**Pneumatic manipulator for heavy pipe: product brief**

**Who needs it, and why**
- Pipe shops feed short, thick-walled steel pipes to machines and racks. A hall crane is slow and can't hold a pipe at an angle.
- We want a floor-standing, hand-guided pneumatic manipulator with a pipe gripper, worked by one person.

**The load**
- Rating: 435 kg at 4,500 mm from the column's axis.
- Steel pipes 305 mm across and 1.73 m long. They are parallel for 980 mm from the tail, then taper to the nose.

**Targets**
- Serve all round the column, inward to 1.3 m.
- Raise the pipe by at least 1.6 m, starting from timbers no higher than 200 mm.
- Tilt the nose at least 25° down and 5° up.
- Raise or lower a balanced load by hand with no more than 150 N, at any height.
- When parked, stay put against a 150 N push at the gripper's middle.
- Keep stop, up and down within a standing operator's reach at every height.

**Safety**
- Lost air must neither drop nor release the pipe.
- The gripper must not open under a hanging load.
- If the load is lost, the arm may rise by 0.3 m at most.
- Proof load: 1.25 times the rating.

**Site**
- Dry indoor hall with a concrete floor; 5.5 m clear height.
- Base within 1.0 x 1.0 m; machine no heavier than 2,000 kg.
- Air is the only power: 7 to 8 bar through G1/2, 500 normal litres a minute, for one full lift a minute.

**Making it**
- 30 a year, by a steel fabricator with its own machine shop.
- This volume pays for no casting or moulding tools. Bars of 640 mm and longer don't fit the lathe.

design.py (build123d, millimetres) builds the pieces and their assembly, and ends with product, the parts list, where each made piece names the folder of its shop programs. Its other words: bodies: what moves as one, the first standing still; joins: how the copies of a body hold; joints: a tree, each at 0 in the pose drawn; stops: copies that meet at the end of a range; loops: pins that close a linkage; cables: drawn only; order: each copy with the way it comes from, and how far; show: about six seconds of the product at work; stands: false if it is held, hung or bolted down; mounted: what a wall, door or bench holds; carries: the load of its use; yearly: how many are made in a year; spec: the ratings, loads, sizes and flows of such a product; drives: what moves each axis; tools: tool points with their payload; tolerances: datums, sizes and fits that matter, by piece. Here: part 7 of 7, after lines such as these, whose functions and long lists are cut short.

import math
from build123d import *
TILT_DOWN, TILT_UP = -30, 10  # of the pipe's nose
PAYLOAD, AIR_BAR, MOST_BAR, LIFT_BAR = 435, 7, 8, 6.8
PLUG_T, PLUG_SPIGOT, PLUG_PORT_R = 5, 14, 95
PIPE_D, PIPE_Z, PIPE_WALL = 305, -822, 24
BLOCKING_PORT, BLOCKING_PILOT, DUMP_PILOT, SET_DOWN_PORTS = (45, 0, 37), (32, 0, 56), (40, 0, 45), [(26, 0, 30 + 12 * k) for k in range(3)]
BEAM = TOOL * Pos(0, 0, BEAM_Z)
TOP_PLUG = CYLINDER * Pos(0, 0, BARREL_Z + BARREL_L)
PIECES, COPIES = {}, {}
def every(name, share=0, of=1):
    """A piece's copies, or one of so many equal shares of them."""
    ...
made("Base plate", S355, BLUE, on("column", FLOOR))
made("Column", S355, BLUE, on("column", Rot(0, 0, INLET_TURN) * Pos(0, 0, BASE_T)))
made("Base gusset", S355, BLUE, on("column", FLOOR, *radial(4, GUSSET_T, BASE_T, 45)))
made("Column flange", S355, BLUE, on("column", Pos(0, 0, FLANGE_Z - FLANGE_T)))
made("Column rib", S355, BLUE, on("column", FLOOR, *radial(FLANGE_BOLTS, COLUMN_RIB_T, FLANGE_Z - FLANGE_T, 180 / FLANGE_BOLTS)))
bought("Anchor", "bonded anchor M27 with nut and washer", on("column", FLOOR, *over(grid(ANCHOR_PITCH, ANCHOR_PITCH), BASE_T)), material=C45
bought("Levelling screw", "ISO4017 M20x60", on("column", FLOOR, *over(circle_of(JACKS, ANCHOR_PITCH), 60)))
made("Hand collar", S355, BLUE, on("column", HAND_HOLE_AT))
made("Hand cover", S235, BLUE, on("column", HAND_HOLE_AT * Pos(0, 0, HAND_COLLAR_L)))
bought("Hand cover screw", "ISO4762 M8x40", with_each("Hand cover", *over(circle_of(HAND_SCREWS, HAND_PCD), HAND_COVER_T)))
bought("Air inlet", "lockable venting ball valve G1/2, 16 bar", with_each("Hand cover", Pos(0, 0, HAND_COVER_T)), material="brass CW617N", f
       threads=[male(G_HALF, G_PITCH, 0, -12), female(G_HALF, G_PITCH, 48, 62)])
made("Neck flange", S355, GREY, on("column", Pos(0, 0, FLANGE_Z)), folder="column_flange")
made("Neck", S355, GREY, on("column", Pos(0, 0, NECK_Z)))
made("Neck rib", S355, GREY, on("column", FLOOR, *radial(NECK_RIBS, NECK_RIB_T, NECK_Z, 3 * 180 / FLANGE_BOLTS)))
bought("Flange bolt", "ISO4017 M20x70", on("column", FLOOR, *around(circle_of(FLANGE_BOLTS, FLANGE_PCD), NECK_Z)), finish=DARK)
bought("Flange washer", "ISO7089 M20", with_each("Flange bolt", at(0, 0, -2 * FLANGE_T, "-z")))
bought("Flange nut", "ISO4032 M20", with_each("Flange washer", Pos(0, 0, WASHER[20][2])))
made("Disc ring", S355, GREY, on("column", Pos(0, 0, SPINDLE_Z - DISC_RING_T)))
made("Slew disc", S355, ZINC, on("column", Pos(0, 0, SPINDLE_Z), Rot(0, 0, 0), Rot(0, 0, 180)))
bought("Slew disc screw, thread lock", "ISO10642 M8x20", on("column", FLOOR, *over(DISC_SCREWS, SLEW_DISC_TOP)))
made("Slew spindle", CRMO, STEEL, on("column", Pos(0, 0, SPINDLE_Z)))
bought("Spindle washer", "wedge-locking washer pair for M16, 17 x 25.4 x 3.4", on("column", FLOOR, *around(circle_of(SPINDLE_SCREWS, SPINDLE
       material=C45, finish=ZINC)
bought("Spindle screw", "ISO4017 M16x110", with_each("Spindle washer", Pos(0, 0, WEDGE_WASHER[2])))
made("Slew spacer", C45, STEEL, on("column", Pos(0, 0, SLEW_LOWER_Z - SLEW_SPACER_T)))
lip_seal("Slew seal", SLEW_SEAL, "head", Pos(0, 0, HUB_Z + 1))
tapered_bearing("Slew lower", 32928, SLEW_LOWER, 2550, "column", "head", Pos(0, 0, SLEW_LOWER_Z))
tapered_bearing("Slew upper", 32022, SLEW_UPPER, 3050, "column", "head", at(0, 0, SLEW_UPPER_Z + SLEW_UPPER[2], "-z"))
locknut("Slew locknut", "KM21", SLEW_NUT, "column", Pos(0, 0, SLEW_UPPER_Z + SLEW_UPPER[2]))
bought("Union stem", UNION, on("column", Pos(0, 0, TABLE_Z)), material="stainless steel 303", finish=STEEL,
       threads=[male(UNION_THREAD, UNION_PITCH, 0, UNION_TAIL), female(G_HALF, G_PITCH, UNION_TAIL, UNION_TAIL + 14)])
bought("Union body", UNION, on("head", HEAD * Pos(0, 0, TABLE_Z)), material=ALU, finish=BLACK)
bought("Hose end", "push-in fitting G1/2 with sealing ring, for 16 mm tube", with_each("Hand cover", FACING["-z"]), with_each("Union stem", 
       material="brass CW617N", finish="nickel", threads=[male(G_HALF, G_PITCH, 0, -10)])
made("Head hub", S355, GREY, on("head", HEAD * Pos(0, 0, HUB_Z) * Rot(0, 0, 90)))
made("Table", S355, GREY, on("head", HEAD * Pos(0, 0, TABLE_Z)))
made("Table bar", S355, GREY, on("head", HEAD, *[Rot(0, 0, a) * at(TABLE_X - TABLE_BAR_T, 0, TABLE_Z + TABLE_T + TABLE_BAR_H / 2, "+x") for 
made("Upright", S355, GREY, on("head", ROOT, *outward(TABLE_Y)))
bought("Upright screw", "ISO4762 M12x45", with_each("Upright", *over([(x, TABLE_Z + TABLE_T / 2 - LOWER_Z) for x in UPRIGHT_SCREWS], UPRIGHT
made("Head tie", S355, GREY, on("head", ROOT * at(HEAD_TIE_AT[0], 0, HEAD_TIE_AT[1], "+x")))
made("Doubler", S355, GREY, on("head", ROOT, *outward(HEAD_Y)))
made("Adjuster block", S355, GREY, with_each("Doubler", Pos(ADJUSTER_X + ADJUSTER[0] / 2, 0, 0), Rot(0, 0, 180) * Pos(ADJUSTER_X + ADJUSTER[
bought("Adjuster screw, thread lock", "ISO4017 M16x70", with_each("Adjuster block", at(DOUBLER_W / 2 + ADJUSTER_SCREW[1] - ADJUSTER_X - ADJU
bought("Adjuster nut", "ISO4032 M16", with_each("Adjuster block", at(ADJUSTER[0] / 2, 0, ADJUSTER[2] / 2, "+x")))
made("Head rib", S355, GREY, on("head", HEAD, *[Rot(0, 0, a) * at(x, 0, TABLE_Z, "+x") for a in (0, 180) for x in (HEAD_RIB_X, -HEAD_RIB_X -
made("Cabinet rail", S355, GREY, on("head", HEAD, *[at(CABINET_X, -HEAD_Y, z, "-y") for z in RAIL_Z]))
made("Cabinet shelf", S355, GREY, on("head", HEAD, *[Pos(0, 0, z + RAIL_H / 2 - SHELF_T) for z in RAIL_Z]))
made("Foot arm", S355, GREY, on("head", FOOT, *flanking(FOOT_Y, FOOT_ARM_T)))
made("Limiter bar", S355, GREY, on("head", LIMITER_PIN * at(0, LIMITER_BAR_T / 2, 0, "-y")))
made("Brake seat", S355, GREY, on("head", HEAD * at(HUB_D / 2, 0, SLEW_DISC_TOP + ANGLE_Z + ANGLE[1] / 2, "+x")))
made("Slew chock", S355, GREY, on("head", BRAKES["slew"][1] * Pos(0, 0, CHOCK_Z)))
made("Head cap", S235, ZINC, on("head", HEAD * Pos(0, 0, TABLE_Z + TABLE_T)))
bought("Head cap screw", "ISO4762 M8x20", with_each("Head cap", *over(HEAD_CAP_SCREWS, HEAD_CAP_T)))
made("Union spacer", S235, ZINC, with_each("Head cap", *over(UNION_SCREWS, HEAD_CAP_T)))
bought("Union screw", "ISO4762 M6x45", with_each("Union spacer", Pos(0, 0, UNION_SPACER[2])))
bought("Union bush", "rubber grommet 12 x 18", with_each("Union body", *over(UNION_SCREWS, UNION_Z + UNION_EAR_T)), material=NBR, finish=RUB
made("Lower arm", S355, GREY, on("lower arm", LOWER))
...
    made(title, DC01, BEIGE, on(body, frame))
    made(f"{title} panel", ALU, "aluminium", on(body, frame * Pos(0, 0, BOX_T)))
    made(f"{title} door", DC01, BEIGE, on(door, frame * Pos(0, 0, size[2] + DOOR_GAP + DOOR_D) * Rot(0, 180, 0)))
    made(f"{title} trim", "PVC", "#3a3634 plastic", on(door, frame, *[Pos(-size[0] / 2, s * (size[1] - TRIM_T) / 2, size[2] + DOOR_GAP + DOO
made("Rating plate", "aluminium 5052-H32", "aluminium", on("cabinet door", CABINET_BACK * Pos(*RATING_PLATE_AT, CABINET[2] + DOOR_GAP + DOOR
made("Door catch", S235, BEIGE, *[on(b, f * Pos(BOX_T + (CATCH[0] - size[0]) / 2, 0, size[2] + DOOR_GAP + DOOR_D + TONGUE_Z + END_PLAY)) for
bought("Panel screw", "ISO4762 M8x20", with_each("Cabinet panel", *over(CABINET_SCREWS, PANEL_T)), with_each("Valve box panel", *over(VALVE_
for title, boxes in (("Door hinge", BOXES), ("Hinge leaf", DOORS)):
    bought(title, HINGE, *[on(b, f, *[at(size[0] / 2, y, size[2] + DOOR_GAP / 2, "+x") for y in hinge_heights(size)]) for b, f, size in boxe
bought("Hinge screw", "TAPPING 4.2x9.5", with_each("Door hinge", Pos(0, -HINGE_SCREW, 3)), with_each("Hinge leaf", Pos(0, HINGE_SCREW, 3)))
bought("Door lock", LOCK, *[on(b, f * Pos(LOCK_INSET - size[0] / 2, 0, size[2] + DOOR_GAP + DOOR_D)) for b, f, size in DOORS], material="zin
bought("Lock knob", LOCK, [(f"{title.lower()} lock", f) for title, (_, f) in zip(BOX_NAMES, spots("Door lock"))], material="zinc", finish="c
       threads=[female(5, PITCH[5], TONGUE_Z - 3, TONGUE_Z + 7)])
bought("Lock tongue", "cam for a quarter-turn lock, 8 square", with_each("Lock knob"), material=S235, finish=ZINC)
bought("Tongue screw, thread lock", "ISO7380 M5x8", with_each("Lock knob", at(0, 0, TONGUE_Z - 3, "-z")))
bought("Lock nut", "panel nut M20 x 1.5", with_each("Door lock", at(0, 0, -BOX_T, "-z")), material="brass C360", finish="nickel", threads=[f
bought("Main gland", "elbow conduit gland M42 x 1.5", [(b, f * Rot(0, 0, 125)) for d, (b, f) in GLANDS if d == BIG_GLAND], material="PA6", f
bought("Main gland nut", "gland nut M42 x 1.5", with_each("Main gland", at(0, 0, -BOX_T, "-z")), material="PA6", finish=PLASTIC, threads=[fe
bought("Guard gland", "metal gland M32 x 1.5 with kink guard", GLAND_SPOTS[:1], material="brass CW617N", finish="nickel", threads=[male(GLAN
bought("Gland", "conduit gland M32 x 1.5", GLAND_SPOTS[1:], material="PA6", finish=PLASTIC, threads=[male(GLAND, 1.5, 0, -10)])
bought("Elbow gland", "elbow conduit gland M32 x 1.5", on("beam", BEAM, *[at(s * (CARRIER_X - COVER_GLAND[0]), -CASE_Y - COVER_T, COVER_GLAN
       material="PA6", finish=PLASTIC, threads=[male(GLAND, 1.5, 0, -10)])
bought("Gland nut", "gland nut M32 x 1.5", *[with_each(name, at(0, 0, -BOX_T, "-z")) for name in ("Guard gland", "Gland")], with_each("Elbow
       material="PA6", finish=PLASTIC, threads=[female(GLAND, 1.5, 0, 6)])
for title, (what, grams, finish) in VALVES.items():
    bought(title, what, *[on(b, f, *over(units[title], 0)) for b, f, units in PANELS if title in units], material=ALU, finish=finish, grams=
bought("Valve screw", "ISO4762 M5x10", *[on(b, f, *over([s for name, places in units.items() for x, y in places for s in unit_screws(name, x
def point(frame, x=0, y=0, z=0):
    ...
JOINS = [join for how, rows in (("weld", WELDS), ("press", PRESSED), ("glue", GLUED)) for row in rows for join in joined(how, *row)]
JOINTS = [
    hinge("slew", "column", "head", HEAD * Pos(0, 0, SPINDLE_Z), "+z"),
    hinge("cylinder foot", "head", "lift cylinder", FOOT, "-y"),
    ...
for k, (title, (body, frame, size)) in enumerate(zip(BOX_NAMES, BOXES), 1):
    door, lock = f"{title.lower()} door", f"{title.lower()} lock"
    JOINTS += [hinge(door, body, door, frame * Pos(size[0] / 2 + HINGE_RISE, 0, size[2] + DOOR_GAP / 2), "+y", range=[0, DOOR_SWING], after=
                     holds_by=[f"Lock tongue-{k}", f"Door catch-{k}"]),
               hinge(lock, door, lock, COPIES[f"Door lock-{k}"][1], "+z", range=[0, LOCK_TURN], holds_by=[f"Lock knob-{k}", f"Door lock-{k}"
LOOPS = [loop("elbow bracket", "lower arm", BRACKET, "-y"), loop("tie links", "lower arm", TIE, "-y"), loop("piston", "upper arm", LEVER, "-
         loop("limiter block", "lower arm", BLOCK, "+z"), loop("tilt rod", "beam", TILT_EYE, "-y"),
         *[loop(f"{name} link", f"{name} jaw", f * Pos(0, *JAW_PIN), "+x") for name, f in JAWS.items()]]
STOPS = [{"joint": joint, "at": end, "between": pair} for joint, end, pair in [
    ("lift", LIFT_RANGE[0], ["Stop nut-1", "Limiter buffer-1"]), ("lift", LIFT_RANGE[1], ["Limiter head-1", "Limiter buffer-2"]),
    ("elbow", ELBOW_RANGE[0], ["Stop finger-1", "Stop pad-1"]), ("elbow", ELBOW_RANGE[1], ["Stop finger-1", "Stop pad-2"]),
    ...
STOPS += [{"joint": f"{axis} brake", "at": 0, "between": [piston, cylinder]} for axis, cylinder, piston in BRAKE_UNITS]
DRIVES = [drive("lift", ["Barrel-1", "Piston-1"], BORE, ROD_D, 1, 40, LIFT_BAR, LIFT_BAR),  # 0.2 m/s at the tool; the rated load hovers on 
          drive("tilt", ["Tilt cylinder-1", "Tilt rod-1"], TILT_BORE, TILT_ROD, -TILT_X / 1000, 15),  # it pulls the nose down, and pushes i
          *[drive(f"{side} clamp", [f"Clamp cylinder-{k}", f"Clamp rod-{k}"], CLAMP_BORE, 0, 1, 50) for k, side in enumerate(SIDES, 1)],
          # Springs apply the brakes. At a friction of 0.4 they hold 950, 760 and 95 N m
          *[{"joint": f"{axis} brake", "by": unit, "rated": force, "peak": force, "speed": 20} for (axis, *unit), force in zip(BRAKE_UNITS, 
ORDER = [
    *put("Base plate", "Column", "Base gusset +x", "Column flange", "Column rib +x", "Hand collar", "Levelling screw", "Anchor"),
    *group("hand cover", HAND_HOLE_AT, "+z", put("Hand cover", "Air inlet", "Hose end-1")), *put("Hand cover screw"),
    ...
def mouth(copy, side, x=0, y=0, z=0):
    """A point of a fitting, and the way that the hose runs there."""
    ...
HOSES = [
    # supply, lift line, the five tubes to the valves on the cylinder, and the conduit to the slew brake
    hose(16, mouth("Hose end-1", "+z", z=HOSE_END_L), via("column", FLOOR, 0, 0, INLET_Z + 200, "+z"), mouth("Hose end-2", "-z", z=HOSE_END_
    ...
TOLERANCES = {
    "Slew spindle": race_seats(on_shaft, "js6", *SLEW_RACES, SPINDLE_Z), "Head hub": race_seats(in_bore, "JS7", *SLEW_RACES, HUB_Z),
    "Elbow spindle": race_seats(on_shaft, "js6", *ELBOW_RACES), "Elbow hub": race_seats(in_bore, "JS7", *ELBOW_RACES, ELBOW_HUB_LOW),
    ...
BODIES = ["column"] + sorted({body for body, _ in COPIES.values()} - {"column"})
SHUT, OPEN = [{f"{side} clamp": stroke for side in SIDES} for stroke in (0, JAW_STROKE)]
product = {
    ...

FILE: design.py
    "bodies": {body: [c for c in COPIES if COPIES[c][0] == body] for body in BODIES},
    "joins": JOINS,
    "joints": JOINTS,
    "loops": LOOPS,
    "stops": STOPS,
    "drives": DRIVES,
    "tools": [{"on": "Crossbeam-1", "at": point(BEAM, 0, 0, PIPE_Z), "payload_kg": PAYLOAD}],
    # Air is the only power: there is no electric rail, motor, encoder or board. Slew, elbow and swivel are moved by hand.
    # Supply, 7 to 8 bar, under 350 Nl/min with one full lift a minute: inlet valve, 16 mm hose up the column, rotary union, filter regulator. The lift has its air through the check valve and
    #   reservoir, the gripper through the supply valve, which vents it under 6 bar.
    # Lift, 0 to 6.8 bar, which is 1.2 times the rated load: "up" and "down" fill and vent the cylinder through the load valve's throttles, set for 0.1 m/s with that load.
    #   Let go, they vent through quick-exhaust valves in 0.15 s, the load valve shuts, and the load comes to rest on the trapped air. The pilot tank follows the cylinder's
    #   own pressure, by a tube that carries no flow and an orifice that smooths it.
    # Float: 4 s after the last button, if the brake line has air and the cylinder is under 6.6 bar, the memory valve shuts and the selector joins the piloted regulator, which
    #   keeps the pressure at rest, or the empty one (3.65 bar) if that is higher. Parked or stopped, the tank goes on following the cylinder, so "go" finds both alike.
    # The blocking valve, in the cylinder's port, is open only while the brake line has air, and shuts by itself if the lift hose bursts.
    # Runaway: the safety valve cuts the regulator's air if the rated load rises at 0.3 m/s. "No pipe" sets the tank to the empty pressure and opens the dump valve down to
    #   3.9 bar; it is a signal of pressure, so a lost tube drops nothing.
    # The conduit along the arm holds six 8 mm tubes, one for each groove of the swivel: supply, brake line, up, down, set down and no pipe; drawn as one
    # Stop: three latching buttons in series pilot the stop valve, which feeds tilt, brake valve and all other buttons. Any of them, a lost tube or the inlet valve on the
    #   column vents it: the springs set the brakes, the blocking valve shuts, and the check valves on the tilt cylinder hold it.
    # Brakes: "go" shifts the brake valve, which then holds itself through "park"; after a stop it stays off until "go" is pressed.
    # Jaws: they move only under both hands, the way that the knob says. "Gripped" is the brake line's air through the knob's "shut" and the grip valve (full pressure on the
    #   jaws), while both pipe valves are pressed; it alone feeds "up", and sets the latch valve, which keeps the supply on the jaws through park and stop, and again after a
    #   failure. Without supply, check valves and rod locks hold them. Each carrier's conduit holds two 8 mm and two 4 mm tubes.
    # Release: the knob's "open" has its air from the set-down valve, which opens only when the lift cylinder is within 0.15 bar of the empty pressure. The handle lands before
    #   the limiter does, and could then carry a hanging pipe; its valve, through which the brake line feeds "down" and the two hands' buttons, cuts both before it does.
    # Without supply, the first bleed valve lowers the load at 10 mm/s and then empties the lift cylinder; the second empties the reservoir. To lock out, shut the inlet valve,
    #   open both until their gauges show nothing, and press the hand releases of the tilt and clamp cylinders.
    # Buttons, on 4 mm tubes in the handle's conduit. Top station: stop, up, down. Beside the hands: tilt up, hand, tilt down; knob, hand, go. Lowest two: up, down, stop;
    "cables": HOSES,
    "order": ORDER,
    "tolerances": TOLERANCES,
    "show": [{"move": {"lift": 70, "slew": -15, "elbow": -30}, "seconds": 1.2}, {"move": {"slew": -50, "elbow": -110, "swivel": 90, "tilt": TILT_DOWN}, "seconds": 1.8},
             {"move": {"lift": -175, "tilt": 0, "swivel": 130}, "seconds": 1.5}, {"move": OPEN, "seconds": 0.7}, {"move": SHUT, "seconds": 0.5},
             {"move": {"lift": 0, "slew": 0, "elbow": 0, "swivel": 0}, "seconds": 1.8}],
    "carries": [{"on": every("Jaw pad"), "newtons": round(PAYLOAD * 9.81)}],
    "stands": False,
    "mounted": ["Base plate-1", *every("Anchor")],
    "spec": {"grams": 1530000,
             "mates": [["Air inlet-1", "G1/2"]],
             "loads": [{"in": "Barrel-1", "bar": 8}],
             "flows": [{"of": "air", "bar": 8, "in": mouth("Air inlet-1", None, z=44)[1], "out": mouth("Hose end-1", None, z=4)[1], "bore": 12},
                       {"of": "air", "bar": 8, "in": mouth("Blocking valve-1", None, BLOCKING_PORT[0] - 4, 0, BLOCKING_PORT[2])[1], "out": point(TOP_PLUG, 0, -PLUG_PORT_R, -PLUG_SPIGOT - 5), "bore": 12},
                       *[{"of": "air", "bar": 8, "in": mouth(outer, None, z=18)[1], "out": mouth(inner, None, z=18)[1], "bore": 3}
                         for outer, inner in zip(every("Air fitting", 0, 2), every("Air fitting", 1, 2))]]},
}
